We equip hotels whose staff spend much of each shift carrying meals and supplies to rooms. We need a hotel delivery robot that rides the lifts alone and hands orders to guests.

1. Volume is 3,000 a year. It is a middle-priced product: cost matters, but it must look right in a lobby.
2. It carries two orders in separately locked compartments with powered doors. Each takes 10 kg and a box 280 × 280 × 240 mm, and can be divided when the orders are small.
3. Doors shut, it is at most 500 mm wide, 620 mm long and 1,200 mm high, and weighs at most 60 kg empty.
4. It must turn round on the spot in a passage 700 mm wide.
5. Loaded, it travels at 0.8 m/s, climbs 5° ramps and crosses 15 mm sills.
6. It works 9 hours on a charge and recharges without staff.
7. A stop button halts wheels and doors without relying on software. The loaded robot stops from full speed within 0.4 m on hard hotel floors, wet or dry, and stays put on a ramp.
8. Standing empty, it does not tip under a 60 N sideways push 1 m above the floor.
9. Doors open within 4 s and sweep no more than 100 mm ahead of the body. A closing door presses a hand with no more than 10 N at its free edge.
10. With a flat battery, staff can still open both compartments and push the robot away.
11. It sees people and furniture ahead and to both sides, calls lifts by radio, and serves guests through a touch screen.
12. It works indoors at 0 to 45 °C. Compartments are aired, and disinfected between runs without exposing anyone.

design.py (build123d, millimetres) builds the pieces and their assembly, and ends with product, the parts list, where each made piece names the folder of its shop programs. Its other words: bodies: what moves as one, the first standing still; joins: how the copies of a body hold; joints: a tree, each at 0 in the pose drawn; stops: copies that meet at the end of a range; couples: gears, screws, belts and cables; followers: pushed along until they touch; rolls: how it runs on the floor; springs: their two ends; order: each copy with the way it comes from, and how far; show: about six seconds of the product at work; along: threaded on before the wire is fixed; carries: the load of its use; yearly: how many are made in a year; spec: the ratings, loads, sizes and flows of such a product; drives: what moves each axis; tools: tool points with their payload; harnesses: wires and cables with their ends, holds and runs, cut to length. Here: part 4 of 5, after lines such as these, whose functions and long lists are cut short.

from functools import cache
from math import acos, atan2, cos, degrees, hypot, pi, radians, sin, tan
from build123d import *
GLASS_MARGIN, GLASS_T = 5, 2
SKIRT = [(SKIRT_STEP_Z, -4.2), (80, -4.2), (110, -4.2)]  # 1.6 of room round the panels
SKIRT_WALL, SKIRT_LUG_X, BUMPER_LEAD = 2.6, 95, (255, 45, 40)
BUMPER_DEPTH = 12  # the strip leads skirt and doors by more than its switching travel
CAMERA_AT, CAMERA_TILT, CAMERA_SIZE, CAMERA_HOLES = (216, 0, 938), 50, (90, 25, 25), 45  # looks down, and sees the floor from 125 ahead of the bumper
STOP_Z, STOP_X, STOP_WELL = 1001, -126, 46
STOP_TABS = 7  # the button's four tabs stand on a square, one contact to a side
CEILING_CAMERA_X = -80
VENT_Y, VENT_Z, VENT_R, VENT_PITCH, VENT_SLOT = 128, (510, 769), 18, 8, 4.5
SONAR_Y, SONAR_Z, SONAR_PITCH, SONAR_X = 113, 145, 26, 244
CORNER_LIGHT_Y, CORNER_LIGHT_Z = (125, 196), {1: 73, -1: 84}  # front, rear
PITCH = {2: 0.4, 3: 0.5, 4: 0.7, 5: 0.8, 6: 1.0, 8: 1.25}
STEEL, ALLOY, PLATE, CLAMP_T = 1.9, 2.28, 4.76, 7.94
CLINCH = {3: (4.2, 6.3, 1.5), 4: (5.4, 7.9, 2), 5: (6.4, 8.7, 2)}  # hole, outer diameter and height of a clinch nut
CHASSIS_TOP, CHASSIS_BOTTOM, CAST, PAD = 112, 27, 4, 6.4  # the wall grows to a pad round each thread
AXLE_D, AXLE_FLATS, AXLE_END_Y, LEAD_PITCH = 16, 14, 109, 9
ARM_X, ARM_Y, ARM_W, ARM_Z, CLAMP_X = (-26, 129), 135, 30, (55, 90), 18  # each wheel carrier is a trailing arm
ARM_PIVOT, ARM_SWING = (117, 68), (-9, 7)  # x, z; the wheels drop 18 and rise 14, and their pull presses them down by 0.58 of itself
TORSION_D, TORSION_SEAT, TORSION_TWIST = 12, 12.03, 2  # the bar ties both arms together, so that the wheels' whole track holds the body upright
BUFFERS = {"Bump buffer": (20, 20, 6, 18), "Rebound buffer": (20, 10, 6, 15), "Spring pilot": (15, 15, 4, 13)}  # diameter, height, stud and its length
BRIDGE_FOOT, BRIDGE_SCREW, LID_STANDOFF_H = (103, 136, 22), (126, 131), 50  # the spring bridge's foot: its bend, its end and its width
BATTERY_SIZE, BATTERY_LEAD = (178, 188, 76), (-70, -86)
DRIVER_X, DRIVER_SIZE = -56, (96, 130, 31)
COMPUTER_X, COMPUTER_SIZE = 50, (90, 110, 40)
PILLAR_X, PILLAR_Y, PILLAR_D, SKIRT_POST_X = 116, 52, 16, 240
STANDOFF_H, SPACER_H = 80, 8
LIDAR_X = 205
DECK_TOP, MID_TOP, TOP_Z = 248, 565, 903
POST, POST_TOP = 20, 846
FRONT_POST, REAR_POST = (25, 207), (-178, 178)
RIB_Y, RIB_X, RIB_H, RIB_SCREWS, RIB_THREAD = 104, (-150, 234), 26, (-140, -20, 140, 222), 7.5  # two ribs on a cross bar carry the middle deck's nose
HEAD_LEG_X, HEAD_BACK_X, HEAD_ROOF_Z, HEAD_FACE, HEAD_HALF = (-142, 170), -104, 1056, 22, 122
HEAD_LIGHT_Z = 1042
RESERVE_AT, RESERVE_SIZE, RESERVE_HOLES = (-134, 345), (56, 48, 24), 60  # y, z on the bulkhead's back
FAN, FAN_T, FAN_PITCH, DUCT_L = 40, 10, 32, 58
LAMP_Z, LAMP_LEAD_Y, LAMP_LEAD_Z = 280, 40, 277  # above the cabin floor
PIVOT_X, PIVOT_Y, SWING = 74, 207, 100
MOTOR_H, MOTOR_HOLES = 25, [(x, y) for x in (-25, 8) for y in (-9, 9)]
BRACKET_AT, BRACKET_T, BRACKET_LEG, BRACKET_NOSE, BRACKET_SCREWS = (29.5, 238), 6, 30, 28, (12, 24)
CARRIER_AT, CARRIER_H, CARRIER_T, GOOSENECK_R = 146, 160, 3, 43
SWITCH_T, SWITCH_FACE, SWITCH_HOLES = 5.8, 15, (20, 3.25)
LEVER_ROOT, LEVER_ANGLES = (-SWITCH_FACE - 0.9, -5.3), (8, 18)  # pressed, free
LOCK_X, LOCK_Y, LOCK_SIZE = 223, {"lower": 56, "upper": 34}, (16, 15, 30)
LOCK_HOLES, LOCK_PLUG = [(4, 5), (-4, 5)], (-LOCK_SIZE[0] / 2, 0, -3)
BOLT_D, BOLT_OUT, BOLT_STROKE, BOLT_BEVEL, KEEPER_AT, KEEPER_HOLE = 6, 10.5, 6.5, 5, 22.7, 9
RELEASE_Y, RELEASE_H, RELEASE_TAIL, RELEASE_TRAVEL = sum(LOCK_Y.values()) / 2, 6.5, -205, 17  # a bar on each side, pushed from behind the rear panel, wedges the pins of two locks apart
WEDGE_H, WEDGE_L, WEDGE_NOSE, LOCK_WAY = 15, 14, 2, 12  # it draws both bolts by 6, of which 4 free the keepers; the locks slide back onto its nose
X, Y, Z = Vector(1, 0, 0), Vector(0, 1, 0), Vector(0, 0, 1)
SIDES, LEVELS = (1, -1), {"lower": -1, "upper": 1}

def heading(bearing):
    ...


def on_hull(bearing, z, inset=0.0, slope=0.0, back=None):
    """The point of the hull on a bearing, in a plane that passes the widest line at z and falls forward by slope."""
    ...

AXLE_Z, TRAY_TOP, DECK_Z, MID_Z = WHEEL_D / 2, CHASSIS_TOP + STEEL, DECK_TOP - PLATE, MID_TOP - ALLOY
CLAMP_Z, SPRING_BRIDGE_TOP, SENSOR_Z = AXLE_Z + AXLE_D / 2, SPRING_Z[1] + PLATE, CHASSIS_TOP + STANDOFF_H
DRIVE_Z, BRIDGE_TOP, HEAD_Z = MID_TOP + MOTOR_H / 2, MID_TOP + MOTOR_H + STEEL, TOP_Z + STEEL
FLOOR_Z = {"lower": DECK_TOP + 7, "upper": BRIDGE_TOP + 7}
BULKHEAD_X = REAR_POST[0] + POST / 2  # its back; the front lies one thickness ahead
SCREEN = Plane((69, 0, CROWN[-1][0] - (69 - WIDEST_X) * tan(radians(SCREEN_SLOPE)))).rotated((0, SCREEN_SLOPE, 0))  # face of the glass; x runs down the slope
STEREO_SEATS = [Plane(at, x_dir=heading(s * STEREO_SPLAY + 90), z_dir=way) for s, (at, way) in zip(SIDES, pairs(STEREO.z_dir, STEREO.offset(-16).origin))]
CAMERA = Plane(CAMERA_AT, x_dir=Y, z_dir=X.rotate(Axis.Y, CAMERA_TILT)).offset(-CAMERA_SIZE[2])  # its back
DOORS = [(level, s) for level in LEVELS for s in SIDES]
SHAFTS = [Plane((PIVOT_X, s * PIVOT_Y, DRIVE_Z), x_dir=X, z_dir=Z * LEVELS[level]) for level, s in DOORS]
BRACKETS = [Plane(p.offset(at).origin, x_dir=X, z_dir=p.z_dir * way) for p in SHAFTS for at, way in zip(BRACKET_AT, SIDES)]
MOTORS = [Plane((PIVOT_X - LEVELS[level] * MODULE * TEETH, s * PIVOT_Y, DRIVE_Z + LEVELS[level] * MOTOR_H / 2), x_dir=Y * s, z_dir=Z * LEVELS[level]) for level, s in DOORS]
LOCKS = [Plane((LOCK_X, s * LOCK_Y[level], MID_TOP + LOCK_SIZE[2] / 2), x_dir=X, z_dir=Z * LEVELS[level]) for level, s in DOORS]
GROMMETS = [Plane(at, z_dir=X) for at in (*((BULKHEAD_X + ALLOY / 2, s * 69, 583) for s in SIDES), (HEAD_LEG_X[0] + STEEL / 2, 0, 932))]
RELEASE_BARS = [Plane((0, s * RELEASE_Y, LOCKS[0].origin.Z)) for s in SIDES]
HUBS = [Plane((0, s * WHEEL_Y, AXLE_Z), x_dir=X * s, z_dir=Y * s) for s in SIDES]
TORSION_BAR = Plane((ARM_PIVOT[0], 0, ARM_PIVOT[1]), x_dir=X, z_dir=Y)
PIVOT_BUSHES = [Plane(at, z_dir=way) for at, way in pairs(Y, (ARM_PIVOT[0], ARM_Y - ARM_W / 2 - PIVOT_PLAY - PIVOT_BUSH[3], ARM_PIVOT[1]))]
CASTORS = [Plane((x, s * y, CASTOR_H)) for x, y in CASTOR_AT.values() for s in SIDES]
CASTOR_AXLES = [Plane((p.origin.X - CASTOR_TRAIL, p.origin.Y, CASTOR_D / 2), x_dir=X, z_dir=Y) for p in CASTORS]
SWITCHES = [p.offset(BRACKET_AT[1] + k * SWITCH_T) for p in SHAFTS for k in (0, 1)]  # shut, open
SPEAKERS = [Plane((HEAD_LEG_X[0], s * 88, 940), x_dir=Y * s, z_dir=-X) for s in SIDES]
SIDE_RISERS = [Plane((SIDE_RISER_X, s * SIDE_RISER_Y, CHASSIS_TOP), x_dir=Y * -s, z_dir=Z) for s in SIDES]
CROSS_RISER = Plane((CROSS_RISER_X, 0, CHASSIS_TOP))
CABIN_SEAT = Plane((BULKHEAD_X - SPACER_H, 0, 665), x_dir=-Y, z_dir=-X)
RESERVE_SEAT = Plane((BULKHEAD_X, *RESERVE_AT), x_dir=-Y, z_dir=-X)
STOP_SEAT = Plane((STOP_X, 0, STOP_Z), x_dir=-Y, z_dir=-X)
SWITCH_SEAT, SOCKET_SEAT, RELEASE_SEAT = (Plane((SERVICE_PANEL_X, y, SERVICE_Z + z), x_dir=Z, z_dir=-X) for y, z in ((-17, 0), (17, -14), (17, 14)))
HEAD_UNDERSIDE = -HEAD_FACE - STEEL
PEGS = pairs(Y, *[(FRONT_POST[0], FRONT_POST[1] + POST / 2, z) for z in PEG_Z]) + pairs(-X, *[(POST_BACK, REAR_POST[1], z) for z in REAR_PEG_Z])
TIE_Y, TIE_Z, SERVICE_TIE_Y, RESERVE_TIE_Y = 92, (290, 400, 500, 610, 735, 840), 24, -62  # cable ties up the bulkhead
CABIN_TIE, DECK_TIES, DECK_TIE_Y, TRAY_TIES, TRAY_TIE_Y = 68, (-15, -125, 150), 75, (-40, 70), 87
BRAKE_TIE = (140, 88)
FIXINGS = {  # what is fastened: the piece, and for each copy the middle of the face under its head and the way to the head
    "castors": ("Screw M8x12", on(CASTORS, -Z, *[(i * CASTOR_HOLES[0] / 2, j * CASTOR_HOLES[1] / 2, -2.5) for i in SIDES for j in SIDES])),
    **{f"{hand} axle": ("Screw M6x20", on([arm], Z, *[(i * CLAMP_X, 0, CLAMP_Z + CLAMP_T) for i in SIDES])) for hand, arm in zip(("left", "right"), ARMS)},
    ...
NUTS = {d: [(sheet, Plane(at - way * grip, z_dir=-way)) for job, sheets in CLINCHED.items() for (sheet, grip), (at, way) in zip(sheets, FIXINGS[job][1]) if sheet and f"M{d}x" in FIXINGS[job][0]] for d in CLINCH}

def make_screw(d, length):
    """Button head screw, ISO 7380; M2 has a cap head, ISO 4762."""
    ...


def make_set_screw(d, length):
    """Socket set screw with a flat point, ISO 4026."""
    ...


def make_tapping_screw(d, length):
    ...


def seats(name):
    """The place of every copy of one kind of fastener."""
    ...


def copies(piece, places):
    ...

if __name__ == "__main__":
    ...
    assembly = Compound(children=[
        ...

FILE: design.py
        *copies(make_screw(4, 12), seats("Screw M4x12")),  # Screw M4x12
        *copies(make_screw(4, 25), seats("Screw M4x25")),  # Screw M4x25
        *copies(make_screw(5, 10), seats("Screw M5x10")),  # Screw M5x10
        *copies(make_screw(6, 12), seats("Screw M6x12")),  # Screw M6x12
        *copies(make_screw(6, 16), seats("Screw M6x16")),  # Screw M6x16

        *copies(make_screw(6, 20), seats("Screw M6x20")),  # Screw M6x20
        *copies(make_screw(6, 35), seats("Screw M6x35")),  # Screw M6x35
        *copies(make_screw(8, 12), seats("Screw M8x12")),  # Screw M8x12
        *copies(make_set_screw(3, 6), seats("Set screw M3x6")),  # Set screw M3x6
        *copies(make_tapping_screw(2.5, 10), seats("Tapping screw 2.5x10")),  # Tapping screw 2.5x10
        *copies(make_tapping_screw(2.9, 9.5), seats("Tapping screw 2.9x9.5")),  # Tapping screw 2.9x9.5
        *copies(make_tapping_screw(2.9, 13), seats("Tapping screw 2.9x13")),  # Tapping screw 2.9x13
        *copies(make_tapping_screw(3.5, 13), seats("Tapping screw 3.5x13")),  # Tapping screw 3.5x13
        *copies(make_tapping_screw(3.5, 38), seats("Tapping screw 3.5x38")),  # Tapping screw 3.5x38
        *copies(make_tapping_screw(4.2, 16), seats("Tapping screw 4.2x16")),  # Tapping screw 4.2x16
    ])


# ---- Words for the product
def named(piece, *numbers):
    return [f"{piece}-{n}" for n in numbers]


def every(piece, count):
    return named(piece, *range(1, count + 1))


def fasteners(job):
    """Copy, seat and way of each fastener of a job."""
    kind, places = FIXINGS[job]
    before = sum(len(others) for other, others in list(FIXINGS.values())[: list(FIXINGS).index(job)] if other == kind)
    return [(f"{kind}-{before + k}", at, way) for k, (at, way) in enumerate(places, 1)]


def xyz(vector):
    return [round(v, 4) + 0.0 for v in Vector(vector)]


def put(names, way=None, travel=60):
    step = {"put": [names] if isinstance(names, str) else names}
    return step if way is None else {**step, "path": [xyz(move) for move in way]} if isinstance(way, list) else {**step, "from": xyz(way), "travel": travel}


def drive(job, which=slice(None), clear=2, singly=False):
    """The steps that put in a job's fasteners, one for each direction or singly."""
    ways = {}
    for name, _, way in fasteners(job)[which]:
        ways.setdefault((tuple(xyz(way)), singly and name), []).append(name)
    return [put(names, way, min(float(FIXINGS[job][0].split("x")[-1]), 32) + clear) for (way, _), names in ways.items()]


def group(name, steps, way, travel=60):
    return [{"group": name, "steps": steps}, put(f"@{name}", way, travel)]


def nuts_in(sheet):
    return [(f"Clinch nut M{d}-{k}", plane) for d, nuts in NUTS.items() for k, (host, plane) in enumerate(nuts, 1) if host == sheet]


def with_nuts(sheet):
    """The steps that lay down a sheet and press in its clinch nuts."""
    ways = {}
    for name, plane in nuts_in(sheet):
        ways.setdefault(tuple(xyz(plane.z_dir)), []).append(name)
    return [put(sheet), *(put(names, way, 5) for way, names in ways.items())]


def made(name, material, finish, **more):
    return {name: {"folder": name.lower().replace(" ", "_"), "material": material, "finish": finish, **more}}


def unit(sold_as, finish, material, grams, **more):
    return {"bought": sold_as, "finish": finish, "material": material, "grams": grams, **more}


def thread(d, start, end, male=False, pitch=None):
    return {"male": male, "d": d, "pitch": pitch or PITCH[d], "from": xyz(start), "to": xyz(end)}


def tapped(d, way, depth, *mouths):
    return [thread(d, mouth, Vector(mouth) + way * depth) for mouth in mouths]


HANDS = {1: "left", -1: "right"}
WHEELS = list(enumerate(HANDS.values(), 1))
WHITE, BLACK, GREY = "#f1efe9 gloss plastic", "#17181a gloss plastic", "#c9cbcc plastic"
HUB_MOTOR = "6.5 inch hub servo motor 48 V 160 W, 8 N m rated, 15 N m peak, with 1400-line encoder, Hall sensors and spring-applied 4 N m brake (coil 12 V, 0.33 A)"
CASTOR = "swivel castor 75 mm with plate, offset 20, polyurethane tread, 60 kg"
DOOR_MOTOR = "worm gear motor 12 V 6 rpm 1.5 N m, self-locking, with Hall encoder and suppression capacitors"
DOOR_SWITCH = "subminiature microswitch with roller lever, 30 V 1 A"
DOOR_LOCK = "solenoid latch 12 V 2.4 W, continuous duty, stroke 6.5, thrown by its spring, with bevelled bolt, hand release pin and bolt contact"
TOUCH_SCREEN = "11.6 inch touch display 1920 x 1080 with bonded cover glass, 12 V 6 W"
BEARING = "flanged ball bearing F688-2Z 8x16x5"
CORNER_LIGHTS = [f"Corner light {end} {hand}" for end in ("front", "rear") for hand in HANDS.values()]
DOOR_NAMES = [f"{level} {HANDS[s]} door" for level, s in DOORS]
CASTOR_NAMES = [f"{end} {hand} castor" for end in ("front", "rear") for hand in HANDS.values()]

PIECES = {
    **{k: v for name in ("Side panel left", "Side panel right", "Rear panel", "Upper back panel", "Service cover", "Neck", "Head cap", "Bezel", "Base cover", "Base lid") for k, v in made(name, "ABS", WHITE).items()},
    **{k: v for level, s in DOORS for skin, finish in (("leaf", WHITE), ("lining", GREY)) for k, v in made(f"{level.title()} {skin} {HANDS[s]}", "ABS", finish).items()},
    **{k: v for name in ("Liner", "Partition", "Lower sill", "Upper sill", "Header") for k, v in made(name, "ABS", GREY).items()},
    **{k: v for name in ("Waist band", "Front skirt", "Rear skirt", "Fan duct") for k, v in made(name, "ABS", BLACK).items()},
    **made("Pod", "PC", BLACK),
    **made("Light band", "PC", "#aeb1b6 plastic"),
    **made("Chassis", "aluminium A380", "aluminium"),
    **{k: v for name in ("Wheel carrier", "Bearing bracket", "Pillar", "Skirt post", "Cross bar", "Deck rib") for k, v in made(name, "aluminium 6061-T6", "aluminium").items()},
    **{k: v for name in ("Front post", "Rear post", "Door carrier") for k, v in made(name, "aluminium 6063-T6", "aluminium").items()},
    **made("Lower deck", "aluminium 5052-H32", "black paint"),
    **{k: v for name in ("Middle deck", "Bulkhead") for k, v in made(name, "aluminium 5052-H32", "aluminium").items()},
    **{k: v for name in ("Tray", "Battery hatch", "Floor bearer", "Lock bracket", "Release bar", "Side riser", "Cross riser", "Sensor plate", "Motor bridge", "Hoop", "Top deck", "Head bracket", "Camera bracket", "Service bracket") for k, v in made(name, "galvanised steel DX51D", "zinc steel").items()},
    **{k: v for name in ("Axle clamp", "Spring bridge") for k, v in made(name, "mild steel S235", "zinc steel").items()},
    **made("Stop rod", "hardened shaft steel", "steel"),
    **made("Torsion bar", "alloy steel 42CrMo4", "blackened steel"),
    **made("Door shaft", "stainless steel 303", "stainless steel"),
    **{k: v for name in ("Door gear", "Door pinion", "Door cam") for k, v in made(name, "sintered steel", "steel").items()},
    **made("Spring", "spring steel", "steel"),
    **made("Dock contact", "brass C260", "nickel"),
    **{k: v for name in ("Power board", "Motion board", "Cabin board") for k, v in made(name, "FR4", "green plastic").items()},
    "Hub motor stator": unit(HUB_MOTOR, "steel", "steel", 2050),
    "Hub motor rotor": unit(HUB_MOTOR, "black paint", "aluminium", 1150),
    "Tyre": unit(HUB_MOTOR, "black rubber", "TPU", 350),
    "Castor plate": unit(CASTOR, "zinc steel", "steel", 153),
    "Castor fork": unit(CASTOR, "zinc steel", "steel", 194),
    "Castor wheel": unit(CASTOR, "dark grey plastic", "polyurethane", 87),
    "Pivot bush": unit("flanged plain bush 12 x 14 x 9, flange 20, plastic", "dark grey plastic", "filled pa6 with solid lubricant", 0.77),
    "Cross pin": unit("slotted spring pin ISO 8752 4 x 30, heavy duty, 11.24 kN", "oiled spring steel", "spring steel", 1.77),
    **{name: unit(f"rubber buffer with stud {d} x {h}, M{stud} x {length}", "black rubber", "rubber", grams, threads=[thread(stud, (0, 0, 0), (0, 0, length), True)]) for (name, (d, h, stud, length)), grams in zip(BUFFERS.items(), (12.3, 8.5, 5.1))},
    "Battery": unit("lithium-ion battery pack 48 V 12 Ah with protection board (BMS), thermistor and isolated CAN port", "#1d3f78 plastic", "ABS", 4500, threads=tapped(6, Z, 14, *[(at.X, at.Y, 0) for at, _ in FIXINGS["battery"][1]])),
    "Reserve battery": unit("NiMH standby battery pack 12 V 0.7 Ah with resettable fuse, in a case with lugs", "black plastic", "ABS", 145),
    "Servo driver": unit("two-channel hub servo driver 48 V, 2 x 15 A, CAN", "black paint", "aluminium", 430),
    "Navigation computer": unit("fanless navigation computer 12 V 15 W with CAN, Ethernet and USB", "aluminium", "aluminium", 480),
    "Head computer": unit("display computer 12 V 8 W with amplifier, Wi-Fi and 4G aerials", "aluminium", "aluminium", 260),
    "Lidar": unit("lidar scanner 270 degrees, 25 m, 12 V 3 W", "black plastic", "PC", 170, threads=tapped(3, Z, 6, *[(at.X - LIDAR_X, at.Y, 0) for at, _ in FIXINGS["lidar"][1]])),
    "Stereo camera": unit("stereo depth camera module, USB 5 V 1.5 W", BLACK, "aluminium", 25, threads=tapped(3, Z, 6, (17, 0, 0), (-17, 0, 0))),
    "Depth camera": unit("RGB-D camera 87 x 58 degrees, USB 5 V 2.5 W", BLACK, "aluminium", 75, threads=tapped(3, Z, 6, *[(s * CAMERA_HOLES / 2, 0, 0) for s in SIDES])),
    "Ceiling camera": unit("infrared marker camera, USB 5 V 1 W", BLACK, "PC", 35, threads=tapped(3, Z, 6, (0, 20, 0), (0, -20, 0))),
    "Ultrasonic sensor": unit("ultrasonic range sensor 40 kHz, 5 V", "black plastic", "ABS", 18),
    "Bumper strip": unit(f"self-adhesive safety edge 18 x {BUMPER_DEPTH} with contact strip, switching within 3 mm", "black rubber", "rubber EPDM", 135),
    **{name: unit("LED light bar 12 V 0.5 W with diffuser", "#dfe6ea plastic", "PC", 4) for name in CORNER_LIGHTS},
    "Head light": unit("self-adhesive LED strip 12 V 2 W", "white plastic", "silicone", 9),
    "UV lamp": unit("UV-C LED bar 12 V 3 W", "white plastic", "aluminium", 60, threads=tapped(3, X, 6, (0, 85, 0), (0, -85, 0))),
    "Fan": unit("axial fan 40x40x10, 12 V 0.7 W", "black plastic", "PBT-GF30", 15),
    "Loudspeaker": unit("boxed loudspeaker 42 mm, 4 ohm 3 W", "black plastic", "ABS", 40, threads=tapped(3, Z, 6, (16, 16, 0), (-16, -16, 0))),
    "Screen glass": unit(TOUCH_SCREEN, "#0b0c0e gloss plastic", "glass", 210),
    "Screen panel": unit(TOUCH_SCREEN, "#101c33 gloss plastic", "glass", 520),
    "Stop button": unit("emergency stop button 16 mm, 2 NC contacts, 2.8 mm tabs, 30 V 3 A", "#c0281e plastic", "PC", 25, threads=[thread(16, (0, 0, 0), (0, 0, -10), True, 1)]),
    "Charge socket": unit("GX16 panel socket, 2 poles, 7 A", "nickel", "zinc", 14, threads=[thread(16, (0, 0, 0), (0, 0, -12), True, 1)]),
    "Brake release": unit("momentary push button 16 mm, 2 changeover contacts, 30 V 3 A", "nickel", "brass", 14, threads=[thread(16, (0, 0, 0), (0, 0, -10), True, 1)]),
    "Panel nut": unit("panel ring nut M16x1", "nickel", "brass", 4, threads=[thread(16, (0, 0, 0), (0, 0, 4), False, 1)]),
    "Main switch": unit("snap-in rocker switch 31 x 25, 60 V DC 20 A", "black plastic", "PA6", 12),
    "Door motor": unit(DOOR_MOTOR, "zinc steel", "zinc", 160, threads=tapped(3, -Z, 5, *[(*h, 0) for h in MOTOR_HOLES])),
    "Door motor shaft": unit(DOOR_MOTOR, "steel", "steel", 14),
    "Bearing outer ring": unit(BEARING, "steel", "bearing steel", 3),
    "Bearing inner ring": unit(BEARING, "steel", "bearing steel", 1.4),
    "Door switch": unit(DOOR_SWITCH, "black plastic", "PBT-GF30", 0.6),
    "Switch lever": unit(DOOR_SWITCH, "stainless steel", "stainless spring steel 301", 0.14),
    "Panel bush": unit("rubber panel grommet 6x9x9", "black rubber", "rubber EPDM", 0.5),
    "Grommet": unit("rubber cable grommet for a 25 mm hole in 2 mm sheet", "black rubber", "rubber EPDM", 2.2),
    "Release grommet": unit("rubber grommet for a 12 mm hole in 2 mm sheet, bore 6", "black rubber", "rubber EPDM", 1),
    "Door buffer": unit("self-adhesive rubber buffer 6 x 5", "grey plastic", "rubber EPDM", 0.15),
    "Door lock": unit(DOOR_LOCK, "zinc steel", "steel", 28, threads=tapped(3, X, 4.8, *[(-LOCK_SIZE[0] / 2, *h) for h in LOCK_HOLES])),
    "Lock bolt": unit(DOOR_LOCK, "nickel", "steel", 5.6),
    "Lock plunger": unit(DOOR_LOCK, "nickel", "steel", 1.4),
    "Tolerance ring": unit("tolerance ring 8x7 for a shaft groove, slips at 2 to 2.5 N m", "stainless steel", "stainless spring steel 301", 0.4, flexible=True),
    "Stop sleeve": unit("polyurethane buffer sleeve 6x8x150", "black plastic", "TPU", 4),
    **{f"{level.title()} door seal": unit("self-adhesive silicone lip seal with a 3 mm lip", "black rubber", "silicone", 3) for level in LEVELS},
    "Sill seal": unit("self-adhesive closed-cell silicone sponge strip 3 x 2.4", "grey plastic", "silicone", 2),
    "Large washer": unit("large washer 6.4x18x1.6", "zinc steel", "steel", 2.8),
    **{f"Clinch nut M{d}": {"bought": f"CLINCH M{d}"} for d in CLINCH},
    "Spacer M3x8": unit("male-female hexagon standoff M3x8", "brass", "brass", 1.7, threads=[thread(3, (0, 0, 0), (0, 0, -6), True), *tapped(3, -Z, 6, (0, 0, SPACER_H))]),
    **{f"Standoff M4x{h}": unit(f"male-female hexagon standoff M4x{h}", "zinc steel", "steel", grams, threads=[thread(4, (0, 0, 0), (0, 0, -6), True), *tapped(4, -Z, 11, (0, 0, h))]) for h, grams in ((LID_STANDOFF_H, 16), (STANDOFF_H, 26))},
    **{kind: {"bought": kind.replace("Tapping screw", "TAPPING").replace("Set screw", "ISO4026").replace("Screw M2", "ISO4762 M2").replace("Screw", "ISO7380")} for kind, _ in FIXINGS.values() if "crew" in kind},
}


def suspension_steps():
    """The arms are pinned to their bar and take the wheels. With the wheels hanging, a clamp presses each bridge down 25 mm, with 120 N, for its screws."""
    steps = [put(f"Pivot bush-{n}", p.z_dir, 15) for n, p in enumerate(PIVOT_BUSHES, 1)]
    for n, hand in WHEELS:
        steps += group(f"{hand} arm", [put(f"Wheel carrier-{n}"), put(f"Rebound buffer-{n}", -Z, 20)], [X * -40, Z * 100])
    steps += [put("Torsion bar-1", Y, 370), put(every("Cross pin", 2), -Z, 40)]
    for n, hand in WHEELS:
        steps += [put([f"{piece}-{n}" for piece in ("Hub motor stator", "Hub motor rotor", "Tyre")], Z, 130), put(f"Axle clamp-{n}", Z), *drive(f"{hand} axle"), put(f"Spring-{n}", Z)]
        steps += group(f"{hand} spring bridge", [put(f"Spring bridge-{n}"), put([f"Bump buffer-{n}", f"Spring pilot-{n}"], -Z, 20), *drive("lid standoffs", slice(n - 1, n))], Z)
    return [*steps, *drive("spring bridges")]


def shaft_steps(n):
    """One door shaft with its bearings, brackets, stop, gear, cams and switches."""
    up, two = SHAFTS[n - 1].z_dir, (2 * n - 1, 2 * n)
    near, far = (group(f"bearing {k}", [put(f"Bearing bracket-{k}"), put([f"Bearing outer ring-{k}", f"Bearing inner ring-{k}"], BRACKETS[k - 1].z_dir, 8)], -BRACKETS[k - 1].z_dir, 50) for k in two)
    steps = [put(f"Door shaft-{n}"), *near, put(f"Stop rod-{n}", up, 30), put(f"Stop sleeve-{n}", up, 170), *far]
    steps += [put(f"Tolerance ring-{n}", -up, 15), put(f"Door gear-{n}", -up, 15), *(put(f"Door cam-{k}", up, 18) for k in two), *drive("cams", slice(2 * n - 2, 2 * n))]
    steps += [*(put([f"Door switch-{k}", f"Switch lever-{k}"], -X, 30) for k in two), *drive("switches", slice(2 * n - 2, 2 * n))]
    return [*group(f"door shaft {n}", steps, X, 200), *drive("bearing brackets", slice(4 * n - 4, 4 * n))]


def leaf_copies(n):
    """Leaf, lining, carrier and seal of one door, the screws that join them, and those that fix the carrier to its shaft."""
    (level, s), hand, first = DOORS[n - 1], (n - 1) % 2, (n - 1) // 2 * 6
    return [f"{level.title()} {skin} {HANDS[s]}-1" for skin in ("leaf", "lining")] + [f"Door carrier-{n}"] + [f"{level.title()} door seal-1"] * (s > 0), *((f"{level} {job}", slice(hand, None, 2)) for job in ("linings", "leaves")), ("carriers", slice(first + hand, first + 6, 2))


def leaf_steps(n):
    (leaf_copy, lining_copy, *behind), skins, inner, outer = leaf_copies(n)
    inward = fasteners(inner[0])[inner[1]][0][2]
    built, hung = group(DOOR_NAMES[n - 1], [put(leaf_copy), put(lining_copy, inward, 90), *drive(*skins, clear=32), *(put(name, inward, 90) for name in behind), *drive(*inner)], X, 220)
    return [built, {**hung, "aside": {f"Lock {piece}-{n}": xyz(LOCKS[n - 1].z_dir * -BOLT_STROKE) for piece in ("bolt", "plunger")}}, *drive(*outer)]


BASE_ORDER = [
    put("Chassis-1"), put(every("Pillar", 2), Z), *drive("pillar feet"), *suspension_steps(),
    *(put([f"Castor {part}-{n}" for part in ("plate", "fork", "wheel")], -Z, 100) for n in (1, 2, 3, 4)), *drive("castors", clear=90),
    *group("battery", [put("Battery hatch-1"), put("Battery-1", Z), *drive("battery")], -Z, 110), *drive("hatch"),
    put(every("Skirt post", 2), -Z, 90), *drive("skirt posts"), *group("tray", with_nuts("Tray-1"), Z, 80), *drive("tray"),
    put(["Servo driver-1", "Navigation computer-1"], Z, 80), *drive("servo driver"), *drive("computer"),
    *(step for n in (1, 2) for step in group(f"side riser {n}", with_nuts(f"Side riser-{n}"), Z, 80)),
    *group("cross riser", [*with_nuts("Cross riser-1"), *drive("power spacers"), put("Power board-1", -X), *drive("power board")], Z, 140),
    *(put(name, [Z * 18, [*SIDE_RISERS, CROSS_RISER][k // 2].x_dir * 22, Z * 150]) for k, (name, _, _) in enumerate(fasteners("riser feet"))),
    *drive("motion spacers"), put("Motion board-1", Z), *drive("motion board"), *drive("sensor standoffs"),
    *group("sensors", [*with_nuts("Sensor plate-1"), put("Lidar-1", Z), *drive("lidar"), *(put(f"Stereo camera-{n}", p.z_dir) for n, p in enumerate(STEREO_SEATS, 1)), *drive("stereo cameras")], Z, 80), *drive("sensor plate"),
    *group("base cover", [put("Base cover-1"), put(every("Ultrasonic sensor", 2), -X), *drive("sonars")], X, 180), *drive("base cover"),
    put("Base lid-1", Z, 80), *drive("base lid"),
]
FRAME_ORDER = [
    put("Lower deck-1"), put(every("Front post", 2) + every("Rear post", 2), Z), *drive("post feet"),
    *(put(f"Panel bush-{n}", way, 12) for n, (_, way) in enumerate(PEGS, 1)),
    *group("bulkhead", [
        *with_nuts("Bulkhead-1"), put(every("Grommet", 2), -X, 8), put(every("Release grommet", 2), -X, 8), put("Reserve battery-1", -X), *drive("reserve battery"),
        *drive("cabin spacers"), put("Cabin board-1", -X), *drive("cabin board"), put(every("Fan", 4), -X), put(every("Fan duct", 4), -X), *drive("fans"),
        *group("service panel", [*with_nuts("Service bracket-1"), put(["Main switch-1", "Charge socket-1", "Brake release-1"], -X), put(named("Panel nut", 1, 3), X, 25)], -X), *drive("service bracket"),
    ], X, 100), *drive("bulkhead"),
    *shaft_steps(1), *shaft_steps(2),
    *group("middle deck", [
        put("Middle deck-1"), *(put([f"Door motor-{n}", f"Door motor shaft-{n}"], Z) for n in (1, 2)), *drive("lower motors"), put(every("Door pinion", 2), -Z, 15),
        *(step for n in (1, 2) for step in group(f"motor bridge {n}", [*with_nuts(f"Motor bridge-{n}"), put([f"Door motor-{n + 2}", f"Door motor shaft-{n + 2}"], -Z), *drive("upper motors", slice(4 * n - 4, 4 * n)), put(f"Door pinion-{n + 2}", Z, 15)], Z)),
        *drive("motor bridges"), *group("floor bearer", with_nuts("Floor bearer-1"), Z), *drive("floor bearer"),
        *group("deck ribs", [put("Cross bar-1"), *(put(f"{piece}-{n}", Y * s, 160) for piece in ("Release bar", "Deck rib") for n, s in enumerate(SIDES, 1))], Z), *drive("deck ribs"),
    ], X, 440), *drive("cross bar", clear=5), *drive("middle deck back"),
    *shaft_steps(3), *shaft_steps(4),
    put("Hoop-1", Z), *drive("hoop"), *group("top deck", with_nuts("Top deck-1"), Z), *drive("top deck sides"), *drive("top deck", singly=True),
]
HEAD_ORDER = [
    *with_nuts("Head bracket-1"), put("Grommet-3", -X, 8), put("Head computer-1", -SCREEN.z_dir, 25), *drive("head computer"), put([*every("Loudspeaker", 2), "Head light-1"], -X), *drive("speakers"), put("Ceiling camera-1", Z), *drive("ceiling camera"),
    *group("neck", [put("Neck-1"), put("Light band-1", Z, 100), put("Stop button-1", -X), put("Panel nut-2", X, 40)], -X, 250), *drive("neck"),
    put("Head cap-1", Z, 130), *drive("cap"),
    *group("screen", [put("Bezel-1"), put(["Screen glass-1", "Screen panel-1"], SCREEN.z_dir)], SCREEN.z_dir, 100), *drive("bezel"),
    *group("pod", [put("Pod-1"), *group("depth camera", [put("Camera bracket-1"), put("Depth camera-1", CAMERA.z_dir), *drive("depth camera")], -X, 70)], X, 70), *drive("pod", clear=8),
]
BODY_ORDER = [
    *(step for n, level in enumerate(LEVELS, 1) for step in (*group(f"{level} liner", [put(f"Liner-{n}"), put(f"Sill seal-{n}", X, 10), put(f"UV lamp-{n}", X, 280), *drive(f"{level} lamp")], X, 450), *drive(f"{level} liner"))),
    *group("locks", [*with_nuts("Lock bracket-1"), *(put([f"Door lock-{n}", f"Lock bolt-{n}", f"Lock plunger-{n}"], X) for n in (1, 2, 3, 4)), *drive("locks")], [X * LOCK_WAY, Z * (BOLT_OUT + 0.2), X * 20, Z * 50]), *drive("lock bracket"),
    *group("lower sill", [put("Lower sill-1"), put(every("Door buffer", 2), X, 10)], Z, 20), *drive("lower sill", clear=10),
    put("Waist band-1", X, 180), *drive("waist band"), put("Upper sill-1", Z, 50), *drive("upper sill"),
    *drive("head", slice(2)), *group("header", [put("Header-1"), put(named("Door buffer", 3, 4), X, 10)], X, 140), *drive("header"),
    put(every("Partition", 2), X, 420),
    *(step for n in (1, 2, 3, 4) for step in leaf_steps(n)),
    put("Side panel left-1", Y, 150), put("Side panel right-1", -Y, 150), *drive("side panels"), *drive("side walls"),  # the last from the cabins, whose doors stand open since their cams were set
    put("Upper back panel-1", -X, 150), put("Rear panel-1", -X, 150), *drive("rear panel"), put("Service cover-1", -X, 20),
    *group("front skirt", [put("Front skirt-1"), put([f"{name}-1" for name in CORNER_LIGHTS[:2]], Z, 30), put("Bumper strip-1", X, 120)], -Z, 110),
    *group("rear skirt", [
        put("Rear skirt-1"), put([f"{name}-1" for name in CORNER_LIGHTS[2:]], Z, 30),
        *(step for n in (1, 2) for step in group(f"dock contact {n}", with_nuts(f"Dock contact-{n}"), -Z, 25)), *drive("contacts"), *drive("contact leads"),
    ], -Z, 110), *drive("skirt"), put(every("Large washer", 2), -Z, 10), *drive("skirt ends"), *drive("skirt side"), *drive("skirt back"),
]


# ---- Wiring
# 48 V, 10 A fuse: battery -> power board -> main switch -> stop relay -> soft-start transistor -> servo driver -> hub motors (4.5 A a phase, 8.4 at the peak).
# Charge, 5 A fuse: dock contacts and charge socket -> diodes -> battery. The motion board reads both inlets; the battery reports charge, current and temperature.
# An inrush resistor and three slow 2 A fuses lie between the main switch and the converters.
# 12 V base, 2.1 of 3 A: navigation computer (which feeds lidar and stereo cameras); behind a 1 A fuse, the motion board (sonars, bumper, corner lights).
# 12 V body, 2.1 of 3 A: trunk -> cabin board (controller, head light) -> head loom -> head computer.
# 12 V motion, at most 2.4 of 3 A: brake release -> trunk -> the stop button's two contacts in series -> door motors (one cabin at a time, held to 0.35 A), locks, fans, lamps, stop relay and wheel brakes.
# 12 V reserve, 2 A fuse: reserve battery -> power board -> brake release, only while it is held -> the stop button -> wheel brakes (0.66 A, for 50 minutes).
# So staff can push a robot that is flat or switched off; the drives are cut meanwhile, and letting go or the stop button closes the brakes.
# CAN joins servo driver, navigation computer, motion board, battery and cabin board; Ethernet joins the two computers.
def port(on, by, at, out, row=None, **more):
    return {"on": on, "by": by, "at": xyz(at), "out": xyz(out), **({"row": xyz(row)} if row else {}), **more}


def socket(board, ref, **more):
    return {"board": f"{board} board-1", "ref": ref, **more}


def tie(on, at, along):
    return {"tie": on, "at": xyz(at), "along": xyz(along)}


def fork(at, along):
    return {"at": xyz(at), "along": xyz(along)}


def run(*way, cover=None):
    via = [xyz(item) if isinstance(item, (tuple, Vector)) else item for item in way]
    return {"via": via, "cover": cover} if cover else via


def wires(a, b, size, nets, first=(1, 1), amps=0.05):
    """Wires between pins of two ends in turn; nets is a list of 'net colour'."""
    return [[net, f"{a}.{first[0] + k}", f"{b}.{first[1] + k}", f"{size} {colour}", amps] for k, (net, colour) in enumerate(item.split() for item in nets.split(", "))]


def lead(name, after, a, b, way, cover=None, **conductors):
    """A harness of one run."""
    return {"name": name, "after": after, "ends": {"a": a, "b": b}, "runs": [run("a", *way, "b", cover=cover)], **conductors}


def ready_made(kind, d, amps=0.5):
    return [{"kind": kind, "d": d, "from": "a", "to": "b", "amps": amps}]


def head_port(by, end, y, **more):
    return port("Head computer-1", by, SCREEN.from_local_coords((46 * end, y, HEAD_UNDERSIDE - 10)), SCREEN.x_dir * end, Y, **more)


def stop_tab(side, level, **more):
    return port("Stop button-1", "spade 2.8", STOP_SEAT.offset(-30).origin + Vector(0, side, level) * STOP_TABS / 2, X, Y, **more)


def bulkhead_ties(side, heights, r):
    return {f"t{z}": tie("Bulkhead-1", (BULKHEAD_X - r, side * TIE_Y, z), Z) for z in heights}


def later(holds, step):
    """Holds that are closed once the harness's sub-assembly is in place."""
    return {name: {**hold, "after": step} for name, hold in holds.items()}


def service_tie(side, r):
    return {"t": tie("Bulkhead-1", (BULKHEAD_X - r, side * SERVICE_TIE_Y, TIE_Z[0]), Z)}


def deck_mount(x, y, r):
    """An adhesive tie mount on the chassis."""
    return {"t": {"by": "tape", "on": "Chassis-1", **fork((x, y, CHASSIS_TOP + r), X)}}


def light_port(name, end, side):
    at = on_hull(side * (43 if end > 0 else 152), CORNER_LIGHT_Z[end] + 2.5, SKIRT[-1][1] + SKIRT_WALL)
    return port(f"{name}-1", "JST SH 2", at, Vector(-end, -0.7 * side).normalized(), after="@front skirt" if end > 0 else "@rear skirt")


def rim_tapes(end):
    """Three holds under the chassis' rim, which keep the light leads clear of the castors."""
    places = {"middle": ((251 * end, 0, 87), Y * end), **{f"{hand} corner": ((243.8 * end, s * 128, 87), heading(s * (90 + 20 * end))) for s, hand in HANDS.items()}}
    return {name: {"by": "tape", "on": "Chassis-1", **fork(*place)} for name, place in places.items()}


def robot_cable(kind, d, cores, amps):
    return [{"kind": f"{kind} robot cable", "d": d, "from": "a", "to": "b", "cores": [[net, str(k), str(k), colour, amps] for k, (net, colour) in enumerate(map(str.split, cores.split(", ")), 1)]}]


def motor_cables(n, s):
    """Phases, sensors and brake of one hub motor, each in its own cable with a loop for the suspension."""
    phases, sensors, brake = (port(f"Hub motor stator-{n}", "lead", (k * LEAD_PITCH, s * (AXLE_END_Y + 5), AXLE_Z + 16), Z) for k in (-1, 0, 1))
    driver = lambda by, x, y: port("Servo driver-1", by, (x, s * y, TRAY_TOP + DRIVER_SIZE[2]), Z, X, keyed="by its side")
    signals = "+5V red, GND black, HALL_U white, HALL_V grey, HALL_W brown, ENC_A orange, ENC_B violet"
    return [
        lead(f"Hub motor {HANDS[s]}", "Servo driver-1", phases, driver("MR30", -93, 52), [220, (-14, s * 110, 160), (-52, s * 82, 205)], cables=robot_cable("3x0.75 screened", 6.2, "U yellow, V green, W blue", 4.5)),
        lead(f"Encoder {HANDS[s]}", "Servo driver-1", sensors, driver("Micro-Fit 2x4", -58, 34), [210, (-3, s * 110, 160), (-30, s * 73, 202)], cables=robot_cable("7x0.14 screened", 5.2, signals, 0.05)),
        lead(f"Brake {HANDS[s]}", "@sensors", brake, socket("Motion", f"J{n + 6}", keyed="by its side"), [200, (36, s * 106, 178), "t", 102, (184, s * 66, 178)], holds={"t": tie("Sensor plate-1", (BRAKE_TIE[0], s * BRAKE_TIE[1], SENSOR_Z - 2.2), X)}, cables=robot_cable("2x0.25", 4.2, "+12V_BRAKES red, BRAKES black", 0.33)),
    ]


def switch_plug(door, way, **more):
    """One half of the inline pair behind a front post; way 1 leads to the switches."""
    level, s = DOORS[door - 1]
    return port(f"Front post-{SIDES.index(s) + 1}", "JST SM 4", (FRONT_POST[0] - POST / 2 - 4, s * PIVOT_Y, DRIVE_Z + LEVELS[level] * 140), Z * (way * LEVELS[level]), Y, **more)


def switch_lead(door):
    """Soldered to a door shaft's two end switches on the bench; it is led round the post and plugged in."""
    (level, s), back = DOORS[door - 1], FRONT_POST[0] - POST / 2
    j, y, outside = LEVELS[level], s * PIVOT_Y, s * (PIVOT_Y + POST / 2 + 1.9)
    z = DRIVE_Z + j * (BRACKET_AT[1] + SWITCH_T)
    switches = {name: port(f"Door switch-{2 * door - 1 + k}", "solder", SWITCHES[2 * door - 2 + k].from_local_coords((-SWITCH_FACE - 7, 0, SWITCH_T / 2)), -X, Y, pitch=2) for k, name in enumerate(("shut", "open"))}
    return {
        "name": f"{DOOR_NAMES[door - 1].capitalize()} switches", "after": fasteners("switches")[2 * door - 1][0],
        "ends": {"plug": switch_plug(door, 1, mates=f"Doors {HANDS[s]}.switches{door}", after="@door shaft 4"), **switches},
        "holds": later({"t": tie(f"Front post-{SIDES.index(s) + 1}", (back - 1.6, y, DRIVE_Z + j * 199), Z * -j)}, f"@door shaft {door}"),
        "runs": [run("t", 49, "plug", cover="sleeve"), *(run(name, 110, (back + POST, outside, z + j * rise), (back, outside, z + j * rise), (back - 9, y + s * 3, z - j * 20), "t", cover="sleeve") for name, rise in zip(switches, (-3, 3)))],
        "wires": wires("plug", "shut", "AWG28", f"SHUT_{door} grey, GND black") + wires("plug", "open", "AWG28", f"OPEN_{door} white, GND black", (3, 1)),
    }


def door_loom(n, s):
    """Both door motors of one side, their locks, and the plugs of their end switches."""
    post_x, y = FRONT_POST[0] - POST / 2, s * PIVOT_Y
    over_bar = lambda k: (FRONT_POST[0], s * (DECK_TIE_Y + 5 * k), DRIVE_Z + PILLAR_D / 2 + 3)
    ends, runs, leads = {}, [run("locks", 180, over_bar(0), "front", 113, "rear")], []
    holds = {name: tie("Middle deck-1", (x, s * DECK_TIE_Y, MID_TOP + r), -X) for name, x, r in zip(("front", "rear", "locks"), DECK_TIES, (2.9, 3.3, 1.9))}
    for door, j, (to_motor, to_post, to_board, to_lock) in zip((n, n + 2), LEVELS.values(), ((160, 310, 125, 75), (125, 275, 175, 85))):
        board, motor, lock, post, switches = (f"{name}{door}" for name in ("board", "motor", "lock", "post", "switches"))
        ends[board] = socket("Cabin", f"J{door + 2}", keyed="by a numbered flag")
        ends[motor] = port(f"Door motor-{door}", "JST PH 6", MOTORS[door - 1].from_local_coords((-74, 0, -MOTOR_H / 2)), Y * -s, X, keyed="by a numbered flag")
        holds[post] = tie(f"Front post-{n}", (post_x - 1.6, y, DRIVE_Z + j * 90), Z * -j)
        ends[switches] = switch_plug(door, -1, mates=f"{DOOR_NAMES[door - 1].capitalize()} switches.plug")
        runs += [run(switches, 40, post, to_post, (2, y, 596 + j * 6), (-15, s * 180, 590), (-70, s * RIB_Y, 589), "rear", cover="sleeve")]
        runs += [run(motor, to_motor, (MOTORS[door - 1].origin.X, s * (RIB_Y - 8), DRIVE_Z), over_bar(1.5 + j / 2), "front"), run("rear", to_board, GROMMETS[n - 1].origin + Z * (2.5 * j), (-200 - 5 * j, s * 68, 625), board)]
        leads += wires(board, motor, "AWG26", f"M1_{door} red, M2_{door} white, +3V3 blue, GND black, A_{door} yellow, B_{door} green", amps=0.3)
        ends[lock] = port(f"Door lock-{door}", "JST PH 4", LOCKS[door - 1].from_local_coords(LOCK_PLUG), -X, Y, keyed="by a numbered flag", after="@locks")
        runs.append(run(lock, to_lock, (LOCK_X - 42, s * (LOCK_Y[DOORS[door - 1][0]] + 11), MID_TOP + 3), "locks"))
        leads += wires(board, lock, "AWG26", f"+12V_AUX red, LOCK{door} violet", (11, 1), 0.2)
        leads += wires(board, lock, "AWG28", ("LOCKED_{0} orange, LINK_{0} brown" if s > 0 else "LINK_{0} brown, GND black").format((door + 1) // 2), (13, 3))
        leads += wires(board, switches, "AWG28", f"SHUT_{door} grey, GND black, OPEN_{door} white, GND black", (7, 1))
    return {"name": f"Doors {HANDS[s]}", "after": "@door shaft 4", "ends": ends, "holds": holds, "runs": runs, "wires": leads}


def cabin_loom(n, level):
    """Two fans and the lamp of one cabin."""
    j, z, lamp_z = LEVELS[level], VENT_Z[n - 1], FLOOR_Z[level] + LAMP_LEAD_Z
    to_fan, to_lamp = {"lower": (150, 100), "upper": (130, 175)}[level]
    fans = {HANDS[s]: port(f"Fan-{2 * n - (s > 0)}", "lead", (BULKHEAD_X - 8, s * (VENT_Y - FAN / 2), z - j * 10), Y * -s, Z) for s in SIDES}
    return {
        "name": f"{level.title()} cabin", "after": f"@{level} liner",
        "ends": {"board": socket("Cabin", f"J{n + 6}"), "lamp": port(f"UV lamp-{n}", "JST PH 2", (BULKHEAD_X, LAMP_LEAD_Y, lamp_z), -X, Y), **fans},
        "holds": {"t": tie("Bulkhead-1", (BULKHEAD_X - 1.8, 0, CABIN_SEAT.origin.Z + j * CABIN_TIE), Z * j)},
        "runs": [run("board", 70, "t"), *(run("t", to_fan, fan) for fan in fans), run("t", to_lamp, (-192, LAMP_LEAD_Y - 8, lamp_z - j * 12), "lamp")],
        "wires": [wire for k, (end, net) in enumerate((("left", "FANS"), ("right", "FANS"), ("lamp", f"UV{n}"))) for wire in wires("board", end, "AWG26", f"+12V_AUX red, {net} black", (2 * k + 1, 1), 0.25)],
    }


CAN = "CANH yellow, CANL green"
COMPUTER_FRONT, COMPUTER_SIDE = COMPUTER_X + COMPUTER_SIZE[0] / 2, COMPUTER_SIZE[1] / 2
HARNESSES = [
    {
        "name": "Battery", "after": "@cross riser", "holds": deck_mount(-155, -108, 3.8),
        "ends": {"a": port("Battery-1", "lead", (*BATTERY_LEAD, CHASSIS_BOTTOM + BATTERY_SIZE[2] + 4), Z, X), "b": socket("Power", "J1"), "data": socket("Power", "J10")},
        "runs": [run("a", 125, (-88, -94, 136), "t", 145, (-205, -108, 124), (-228, -80, 146), "b"), run("t", 120, (-196, -100, 132), (-202, -62, 126), "data", cover="twisted")],
        "wires": wires("a", "b", "AWG14 silicone", "GND black, BAT red", amps=8) + wires("a", "data", "AWG26", CAN, (3, 1)),
    },
    lead("Drive supply", "@cross riser", socket("Power", "J3", keyed="by reach"), port("Servo driver-1", "pluggable 5.08 2", (DRIVER_X - DRIVER_SIZE[0] / 2, -30, 132), -X, Y), [120, (-214, -40, 134), (-206, -76, 119), "t", 112, (-142, -74, 124), (-138, -42, 131)], holds=deck_mount(-172, -90, 2.95), wires=wires("a", "b", "AWG16 silicone", "GND black, DRIVE red", amps=7)),
    *(cable for n, s in enumerate(SIDES, 1) for cable in motor_cables(n, s)),
    {
        "name": "Base supply", "after": "Motion board-1",
        "ends": {"feed": socket("Power", "J6"), "power": socket("Power", "J7"), "motion": socket("Motion", "J1"), "computer": port("Navigation computer-1", "Micro-Fit 2", (40, COMPUTER_SIDE, 138), Y, X)},
        "holds": {"y": fork((-168, 98, 158), X), **{name: tie("Tray-1", (x, TRAY_TIE_Y, TRAY_TOP + 3.2), X) for name, x in zip(("rear", "front"), TRAY_TIES)}},
        "runs": [run("feed", 70, (-202, 82, 168), "y"), run("power", 70, (-202, 82, 154), "y"), run("y", 145, "rear", 115, "front", 175, (150, 88, 140), (168, 55, 152), "motion"), run("rear", 105, (20, 88, 134), "computer")],
        "wires": wires("feed", "computer", "AWG22", "+12V_BASE red, GND black", amps=1.8) + wires("power", "motion", "AWG24", "+12V_SMALL>+12V red, GND black", amps=1)
        + wires("power", "motion", "AWG26", f"{CAN}, LIGHTS blue, DOCK_IN grey, SOCKET_IN violet", (3, 3), 0.1) + wires("power", "motion", "AWG24", "+12V_SAFE white, FREE brown", (8, 8), 0.7),
    },
    {
        "name": "CAN", "after": "Motion board-1",
        "ends": {"motion": socket("Motion", "J2"), "computer": port("Navigation computer-1", "JST GH 3", (20, -COMPUTER_SIDE, 128), -Y, X), "driver": port("Servo driver-1", "JST PH 3", (-25, -DRIVER_SIZE[1] / 2, 128), -Y, X)},
        "holds": {"t": tie("Tray-1", (TRAY_TIES[1], -TRAY_TIE_Y, TRAY_TOP + 2), -X)},
        "runs": [run("motion", 170, (168, -55, 148), (150, -88, 138), "t", cover="twisted"), run("t", 70, "computer", cover="twisted"), run("t", 115, (-5, -88, 124), "driver", cover="twisted")],
        "wires": wires("motion", "computer", "AWG26", f"{CAN}, GND black") + wires("motion", "driver", "AWG26", f"{CAN}, GND black", (4, 1)),
    },
    {
        "name": "Bumper and front lights", "after": "Standoff M4x80-4",
        "ends": {"motion": socket("Motion", "J6"), "bumper": port("Bumper strip-1", "JST SH 2", (BUMPER_LEAD[0] + 11, *BUMPER_LEAD[1:]), -X, Y, after="@front skirt"), **{HANDS[s]: light_port(name, 1, s) for name, s in zip(CORNER_LIGHTS, SIDES)}},
        "holds": {"y": fork((228, -68, 92), -Z), **rim_tapes(1)},
        "runs": [run("motion", 100, (227, -45, 146), (228, -68, 120), "y", cover="sleeve"), run("y", 85, (240, -45, 78), "middle", 85, (246, 34, 56), "bumper"), run("middle", 131, "left corner", 45, "left"), run("y", 75, (240, -92, 79), "right corner", 45, "right")],
        "wires": wires("motion", "bumper", "AWG28", "BUMPER white, GND black") + wires("motion", "left", "AWG28", "+12V red, LIGHTS blue", (3, 1)) + wires("motion", "right", "AWG28", "+12V red, LIGHTS blue", (5, 1)),
    },
    {
        "name": "Rear lights", "after": "Standoff M4x80-4",
        "ends": {"power": socket("Power", "J9"), **{HANDS[s]: light_port(name, -1, s) for name, s in zip(CORNER_LIGHTS[2:], SIDES)}},
        "holds": {"y": fork((-228, 68, 92), -Z), **rim_tapes(-1)},
        "runs": [run("power", 100, (-220, 50, 132), "y", cover="sleeve"), run("y", 75, (-240, 92, 79), "left corner", 40, "left"), run("y", 85, (-240, 45, 78), "middle", 131, "right corner", 40, "right")],
        "wires": [wire for k, end in ((1, "left"), (3, "right")) for wire in wires("power", end, "AWG28", "+12V_SMALL red, LIGHTS blue", (k, 1))],
    },
    {
        "name": "Dock", "after": "Standoff M4x80-4",
        "ends": {"power": socket("Power", "J4", keyed="by reach"), **{pole: port(name, "ring M4", at, Z, X) for pole, (name, at, _) in zip(("plus", "minus"), fasteners("contact leads"))}},
        "holds": {"y": fork((-228, -64, 92), -Z)},
        "runs": [run("power", 110, (-222, -45, 134), "y", cover="sleeve"), run("y", 140, (-222, -34, 66), (-200, 10, 72), "plus"), run("y", 105, (-216, -40, 64), (-198, -22, 70), "minus")],
        "wires": wires("power", "plus", "AWG20", "DOCK red", amps=2) + wires("power", "minus", "AWG20", "GND black", (2, 1), 2),
    },
    lead("Lidar", "@sensors", port("Navigation computer-1", "JST GH 6", (COMPUTER_FRONT, 0, 146), X, Y), port("Lidar-1", "JST GH 6", (LIDAR_X, 0, SENSOR_Z + STEEL), -Z, Y), [130, (150, 0, 156), (192, 0, 166)], "twisted", wires=wires("a", "b", "AWG28", "+12V red, GND black, TXP orange, TXN white, RXP green, RXN grey", amps=0.25)),

    *(lead(f"Stereo camera {HANDS[s]}", "@sensors", port("Navigation computer-1", "USB-C", (COMPUTER_FRONT, s * 18, 146), X, Y, keyed="by its side"), port(f"Stereo camera-{n}", "JST GH 5", p.origin, -p.z_dir, p.x_dir), [150, (170, s * 14, 152), (208, s * 31, 160)], cables=ready_made("USB cable", 3.5)) for n, (s, p) in enumerate(zip(SIDES, STEREO_SEATS), 1)),
    *(lead(f"Sonar {HANDS[s]}", "@sensors", socket("Motion", f"J{n + 3}", keyed="by its side"), port(f"Ultrasonic sensor-{n}", "JST PH 4", (SONAR_X - 8, s * SONAR_Y, SONAR_Z), -X, Y), [120, (210, s * 60, 146), (196, s * 100, 145)], wires=wires("a", "b", "AWG26", f"+5V red, TRIG{n} yellow, ECHO{n} white, GND black")) for n, s in enumerate(SIDES, 1)),
    lead("Main switch", "@frame", socket("Power", "J2", keyed="by reach"), port("Main switch-1", "spade 6.3", SWITCH_SEAT.offset(-20).origin, X, Y, pitch=10), [110, (-212, -40, 232), "t", 105, (-178, -18, 345)], holds=service_tie(-1, 3), wires=wires("a", "b", "AWG16 silicone", "+48V orange, FUSED red", amps=8)),
    {
        "name": "Service panel", "after": "Panel nut-3", "holds": later(service_tie(1, 3), "@service panel"),  # soldered on the bench
        "ends": {
            "power": socket("Power", "J5", after="@frame"), "socket": port("Charge socket-1", "solder", SOCKET_SEAT.offset(-12).origin, X, Y, pitch=6),
            "release": port("Brake release-1", "solder", RELEASE_SEAT.offset(-24).origin, X, Y, pins={str(k + 1): xyz(RELEASE_SEAT.from_local_coords((3 * SIDES[k // 3], 4 * (k % 3 - 1), -24))) for k in range(6)}),
        },
        "runs": [run("power", 115, (-215, -6, 245), "t", 105, (-190, 18, 335), "socket"), run("t", 120, (-180, 20, 355), "release")],
        "wires": wires("power", "socket", "AWG20", "SOCKET red, GND black", amps=2) + wires("power", "release", "AWG22", "GUARD yellow, STOP orange", (3, 1), 2.4)
        + wires("power", "release", "AWG22", "RESERVE violet", (8, 3), 1.4) + wires("power", "release", "AWG22", "FREE brown, +12V_SAFE white, COIL grey", (5, 4), 0.7),
    },
    {
        "name": "Reserve battery", "after": "@frame", "holds": {"t": tie("Bulkhead-1", (BULKHEAD_X - 1.6, RESERVE_TIE_Y, TIE_Z[0]), Z)},
        "ends": {"a": port("Reserve battery-1", "lead", RESERVE_SEAT.from_local_coords((-RESERVE_SIZE[0] / 2, -10, RESERVE_SIZE[2] / 2)), Y, Z), "b": socket("Power", "J11", keyed="by reach")},
        "runs": [run("a", 80, "t", 95, (-200, RESERVE_TIE_Y, 245), "b")],
        "wires": wires("a", "b", "AWG24", "PACK red, GND black", amps=1.4),
    },
    {
        "name": "Trunk", "after": "@frame", "ends": {"a": socket("Power", "J8"), "b": socket("Cabin", "J1")}, "holds": bulkhead_ties(1, TIE_Z[:3], 3.2),
        "runs": [run("a", 125, (-205, 78, 222), "t290", 112, "t400", 102, "t500", 185, (-176, 92, 550), (-205, 85, 592), (-212, 50, 614), "b", cover="braid")],
        "wires": wires("a", "b", "AWG22", "+12V_BODY>+12V red, GND black", amps=2.1) + wires("a", "b", "AWG22", CAN, (3, 3)) + wires("a", "b", "AWG22", "STOP orange, GND black, +12V_SAFE white", (5, 5), 2.4),
    },
    *(switch_lead(door) for door in (1, 2, 3, 4)),
    *(door_loom(n, s) for n, s in enumerate(SIDES, 1)),
    *(cabin_loom(n, level) for n, level in enumerate(LEVELS, 1)),
    {
        "name": "Ethernet", "after": "@head", "holds": bulkhead_ties(-1, TIE_Z, 2.2),
        "ends": {"a": port("Navigation computer-1", "RJ45", (16, -40, TRAY_TOP + COMPUTER_SIZE[2]), Z, Y), "b": head_port("RJ45", -1, -26)},
        "runs": [run("a", 325, (-15, -34, 204), (-110, -40, 215), (-160, -100, 215), (-184, -100, 245), "t290", 112, "t400", 102, "t500", 112, "t610", 127, "t735", 107, "t840", 350, (-180, -40, 885), (-170, -12, 922), (-140, -5, 933), (-85, -22, 960), (-48, -26, 1025), "b")],
        "cables": ready_made("Cat6 slim patch cable", 3.8, 0.05),
    },
    {
        "name": "Head loom", "after": "@neck", "holds": {**later(bulkhead_ties(1, TIE_Z[4:], 2.4), "@head"), "y": fork((-174, 16, 905), Z), "in": fork((-130, 5, 934), X)},  # fitted on the bench, while the head is still open
        "ends": {"board": socket("Cabin", "J2", after="@head"), "computer": head_port("Micro-Fit 2", -1, 26), "stop": stop_tab(0, -1, pitch=STOP_TABS), "light": port("Head light-1", "lead", (HEAD_BACK_X - 3, 50, HEAD_LIGHT_Z - 5), -Z, Y)},
        "runs": [run("board", 90, (-198, 65, 706), "t735", 107, "t840", 115, (-176, 72, 880), "y", 65, (-160, 8, 930), "in", 180, (-50, 26, 1010), "computer"), run("in", 120, (-68, 2, 980), "stop"), run("y", 170, (-150, 44, 958), (-116, 50, 995), "light")],
        "wires": wires("board", "computer", "AWG22", "+12V red, GND black", amps=1.8) + wires("board", "light", "AWG26", "+12V_GLOW red, GLOW blue", (3, 1), 0.2) + wires("board", "stop", "AWG22", "STOP orange, +12V_SAFE white", (5, 1), 2.4),
    },
    lead("Stop link", "@neck", stop_tab(-1, 1), stop_tab(1, 1), [45, (-66, 0, STOP_Z + 8)], wires=wires("a", "b", "AWG22", "STOP_LINK orange", amps=2.4)),  # puts the two contacts in series
    lead("Display", "@screen", port("Screen panel-1", "JST SH 12", SCREEN.from_local_coords((0, 98, -GLASS_T - 8)), -SCREEN.z_dir, SCREEN.x_dir), port("Head computer-1", "JST SH 12", SCREEN.from_local_coords((0, 65, HEAD_UNDERSIDE - 12)), Y, SCREEN.x_dir), [45],
         wires=wires("a", "b", "AWG30", "+12V red, GND black, L0P blue, L0N white, L1P green, L1N white, AUXP brown, AUXN white, HPD grey, +5V orange, DP yellow, DM violet", amps=0.4)),
    lead("Depth camera", "@pod", head_port("USB-C", 1, 0), port("Depth camera-1", "JST GH 5", CAMERA.from_local_coords((0, -CAMERA_SIZE[1] / 2, 6)), -CAMERA.y_dir, Y, after="Depth camera-1"), [110, (HEAD_LEG_X[1], 0, 934)], cables=ready_made("USB cable", 3.5)),
    lead("Ceiling camera", "Ceiling camera-1", head_port("JST GH 4", -1, 0), port("Ceiling camera-1", "JST GH 4", (CEILING_CAMERA_X, 0, HEAD_ROOF_Z), -Z, Y), [110, (-60, 0, 1030)], "twisted", wires=wires("a", "b", "AWG28", "+5V red, DM white, DP green, GND black", amps=0.2)),
    *(lead(f"Loudspeaker {HANDS[s]}", "Ceiling camera-1", head_port("JST PH 2", -1, s * 52, keyed="by its side"), port(f"Loudspeaker-{n}", "lead", p.origin, X, Y), [200, (-30, s * 56, 1020), (-100, s * 85, 948)], "twisted", wires=wires("a", "b", "AWG26", f"SPK{n}P red, SPK{n}N black", amps=0.5)) for n, (s, p) in enumerate(zip(SIDES, SPEAKERS), 1)),
]


def door_body(n):
    two = (2 * n - 1, 2 * n)
    pieces, *jobs = leaf_copies(n)
    return [f"Door shaft-{n}", f"Door gear-{n}", f"Tolerance ring-{n}", *named("Door cam", *two), *named("Set screw M3x6", *two), *named("Bearing inner ring", *two), *pieces, *(name for job, which in jobs for name, _, _ in fasteners(job)[which])]


def joint(name, kind, parent, body, at, axis, **more):
    return {"name": name, "type": kind, "on": parent, "moves": body, "at": xyz(at), "axis": xyz(axis), **more}


def leaves(level, angle):
    return {f"{level} {hand} door": angle for hand in HANDS.values()}


def bolts(level, stroke):
    return {f"{name} bolt": stroke for name in leaves(level, 0)}


LEVER_NAMES = [f"{name} {end} switch" for name in DOOR_NAMES for end in ("shut", "open")]
product = {
    "name": "Hotel delivery robot",
    "yearly": 3000,
    "pieces": PIECES,
    "bodies": {
        "frame": ["Chassis-1"],
        **{f"{hand} carrier": [f"Wheel carrier-{n}", f"Axle clamp-{n}", f"Hub motor stator-{n}", f"Cross pin-{n}", f"Rebound buffer-{n}", *(f[0] for f in fasteners(f"{hand} axle"))] + ["Torsion bar-1"] * (n == 1) for n, hand in WHEELS},
        **{f"{hand} wheel": [f"Hub motor rotor-{n}", f"Tyre-{n}"] for n, hand in WHEELS},
        **{f"{name} {part}": [f"Castor {part}-{n}"] for n, name in enumerate(CASTOR_NAMES, 1) for part in ("fork", "wheel")},
        **{name: door_body(n) for n, name in enumerate(DOOR_NAMES, 1)},
        **{f"{name} pinion": [f"Door motor shaft-{n}", f"Door pinion-{n}"] for n, name in enumerate(DOOR_NAMES, 1)},
        **{f"{name} bolt": [f"Lock bolt-{n}", f"Lock plunger-{n}"] for n, name in enumerate(DOOR_NAMES, 1)},
        **{f"{hand} release bar": [f"Release bar-{n}"] for n, hand in enumerate(HANDS.values(), 1)},
        **{name: [f"Switch lever-{n}"] for n, name in enumerate(LEVER_NAMES, 1)},
        **{f"{level} partition": [f"Partition-{n}"] for n, level in enumerate(LEVELS, 1)},
    },
    "joins": [
        *([f"Pivot bush-{n}", "Chassis-1", "press"] for n, _ in WHEELS),
        *([f"Cross pin-{n}", other, "press"] for n, _ in WHEELS for other in (f"Wheel carrier-{n}", "Torsion bar-1")),
        *([f"Clinch nut M{d}-{n}", sheet, "press"] for d, nuts in NUTS.items() for n, (sheet, _) in enumerate(nuts, 1)),  # the sheet flows into a groove in each nut
        *([f"Bearing outer ring-{n}", f"Bearing bracket-{n}", "glue"] for n in range(1, 9)),
        *([f"Bearing inner ring-{n}", f"Door shaft-{(n + 1) // 2}", "glue"] for n in range(1, 9)),
        *([f"Tolerance ring-{n}", f"{other}-{n}", "press"] for n in range(1, 5) for other in ("Door shaft", "Door gear")),  # a friction fit that slips above the motor's torque
        *([f"Door pinion-{n}", f"Door motor shaft-{n}", "glue"] for n in range(1, 5)),  # the flat carries the torque
        *([f"Stop rod-{(n + 1) // 2}", f"Bearing bracket-{n}", "glue"] for n in range(1, 9)),
        *([f"Stop sleeve-{n}", f"Stop rod-{n}", "press"] for n in range(1, 5)),
        *([f"{level.title()} door seal-1", f"{level.title()} leaf left-1", "glue"] for level in LEVELS),
        *([f"Sill seal-{n}", f"Liner-{n}", "glue"] for n in (1, 2)),
        *([f"Door buffer-{n}", other, "glue"] for n, other in enumerate(["Lower sill-1"] * 2 + ["Header-1"] * 2, 1)),
        *([f"Grommet-{n}", sheet, "press"] for n, sheet in enumerate(("Bulkhead-1", "Bulkhead-1", "Head bracket-1"), 1)),
        *([name, "Bulkhead-1", "press"] for name in every("Release grommet", 2)),
        *([f"Panel bush-{n}", other, "press"] for others in (every("Front post", 2) * 2 + every("Rear post", 2) * 2, ["Side panel left-1", "Side panel right-1"] * 2 + ["Upper back panel-1"] * 4) for n, other in enumerate(others, 1)),  # the pegs only locate; screws and hooks keep the panels on
        *([f"{name}-1", "Rear skirt-1" if "rear" in name else "Front skirt-1", "glue"] for name in ("Bumper strip", *CORNER_LIGHTS)),
        ["Light band-1", "Neck-1", "glue"],
        ["Screen glass-1", "Bezel-1", "glue"],  # foam tape 0.5 thick, drawn without its thickness
        ["Head light-1", "Head bracket-1", "glue"],
        ["Service cover-1", "Rear panel-1", "snap"],  # staff hook a finger behind its notch to reach switch and socket
        ["Main switch-1", "Service bracket-1", "snap"],
    ],
    "joints": [
        joint("suspension", "hinge", "frame", "left carrier", TORSION_BAR.origin, Y, range=list(ARM_SWING)),
        joint("suspension twist", "hinge", "left carrier", "right carrier", TORSION_BAR.offset(-ARM_Y).origin, Y, range=[-TORSION_TWIST, TORSION_TWIST], flexes="Torsion bar-1"),
        *(joint(f"{hand} wheel", "hinge", f"{hand} carrier", f"{hand} wheel", HUBS[n - 1].origin, Y) for n, hand in WHEELS),
        *(joint(f"{name} swivel", "hinge", "frame", f"{name} fork", p.origin, Z) for name, p in zip(CASTOR_NAMES, CASTORS)),
        *(joint(f"{name} wheel", "hinge", f"{name} fork", f"{name} wheel", p.origin, Y) for name, p in zip(CASTOR_NAMES, CASTOR_AXLES)),
        *(joint(name, "hinge", "frame", name, p.offset(CARRIER_AT).origin, Z * s, range=[0, SWING], after={f"{name} bolt": BOLT_STROKE}) for name, p, (_, s) in zip(DOOR_NAMES, SHAFTS, DOORS)),
        *(joint(f"{name} bolt", "slide", "frame", f"{name} bolt", p.origin, -p.z_dir, range=[0, BOLT_STROKE]) for name, p in zip(DOOR_NAMES, LOCKS)),
        *(joint(f"{HANDS[s]} emergency release", "slide", "frame", f"{HANDS[s]} release bar", p.origin + X * FRONT_POST[0], X, range=[0, RELEASE_TRAVEL], holds_by=[f"Release grommet-{n}", f"Release bar-{n}"],
                after={f"{level} {HANDS[s]} door bolt": BOLT_STROKE for level in LEVELS}) for n, (s, p) in enumerate(zip(SIDES, RELEASE_BARS), 1)),  # the wedge itself draws the bolts on its way
        *(joint(f"{name} pinion", "hinge", "frame", f"{name} pinion", p.origin, Z * s) for name, p, (_, s) in zip(DOOR_NAMES, MOTORS, DOORS)),
        *(joint(name, "hinge", "frame", name, p.from_local_coords((*LEVER_ROOT, SWITCH_T / 2)), -p.z_dir, range=[a - LEVER_ANGLES[k % 2] for a in (LEVER_ANGLES[0] - 2, LEVER_ANGLES[1])]) for k, (name, p) in enumerate(zip(LEVER_NAMES, SWITCHES))),
        *(joint(f"{level} partition", "slide", "frame", f"{level} partition", (0, 0, z), X, range=[0, 400], comes_out=True, after={**bolts(level, BOLT_STROKE), **leaves(level, SWING)}) for level, z in FLOOR_Z.items()),
    ],
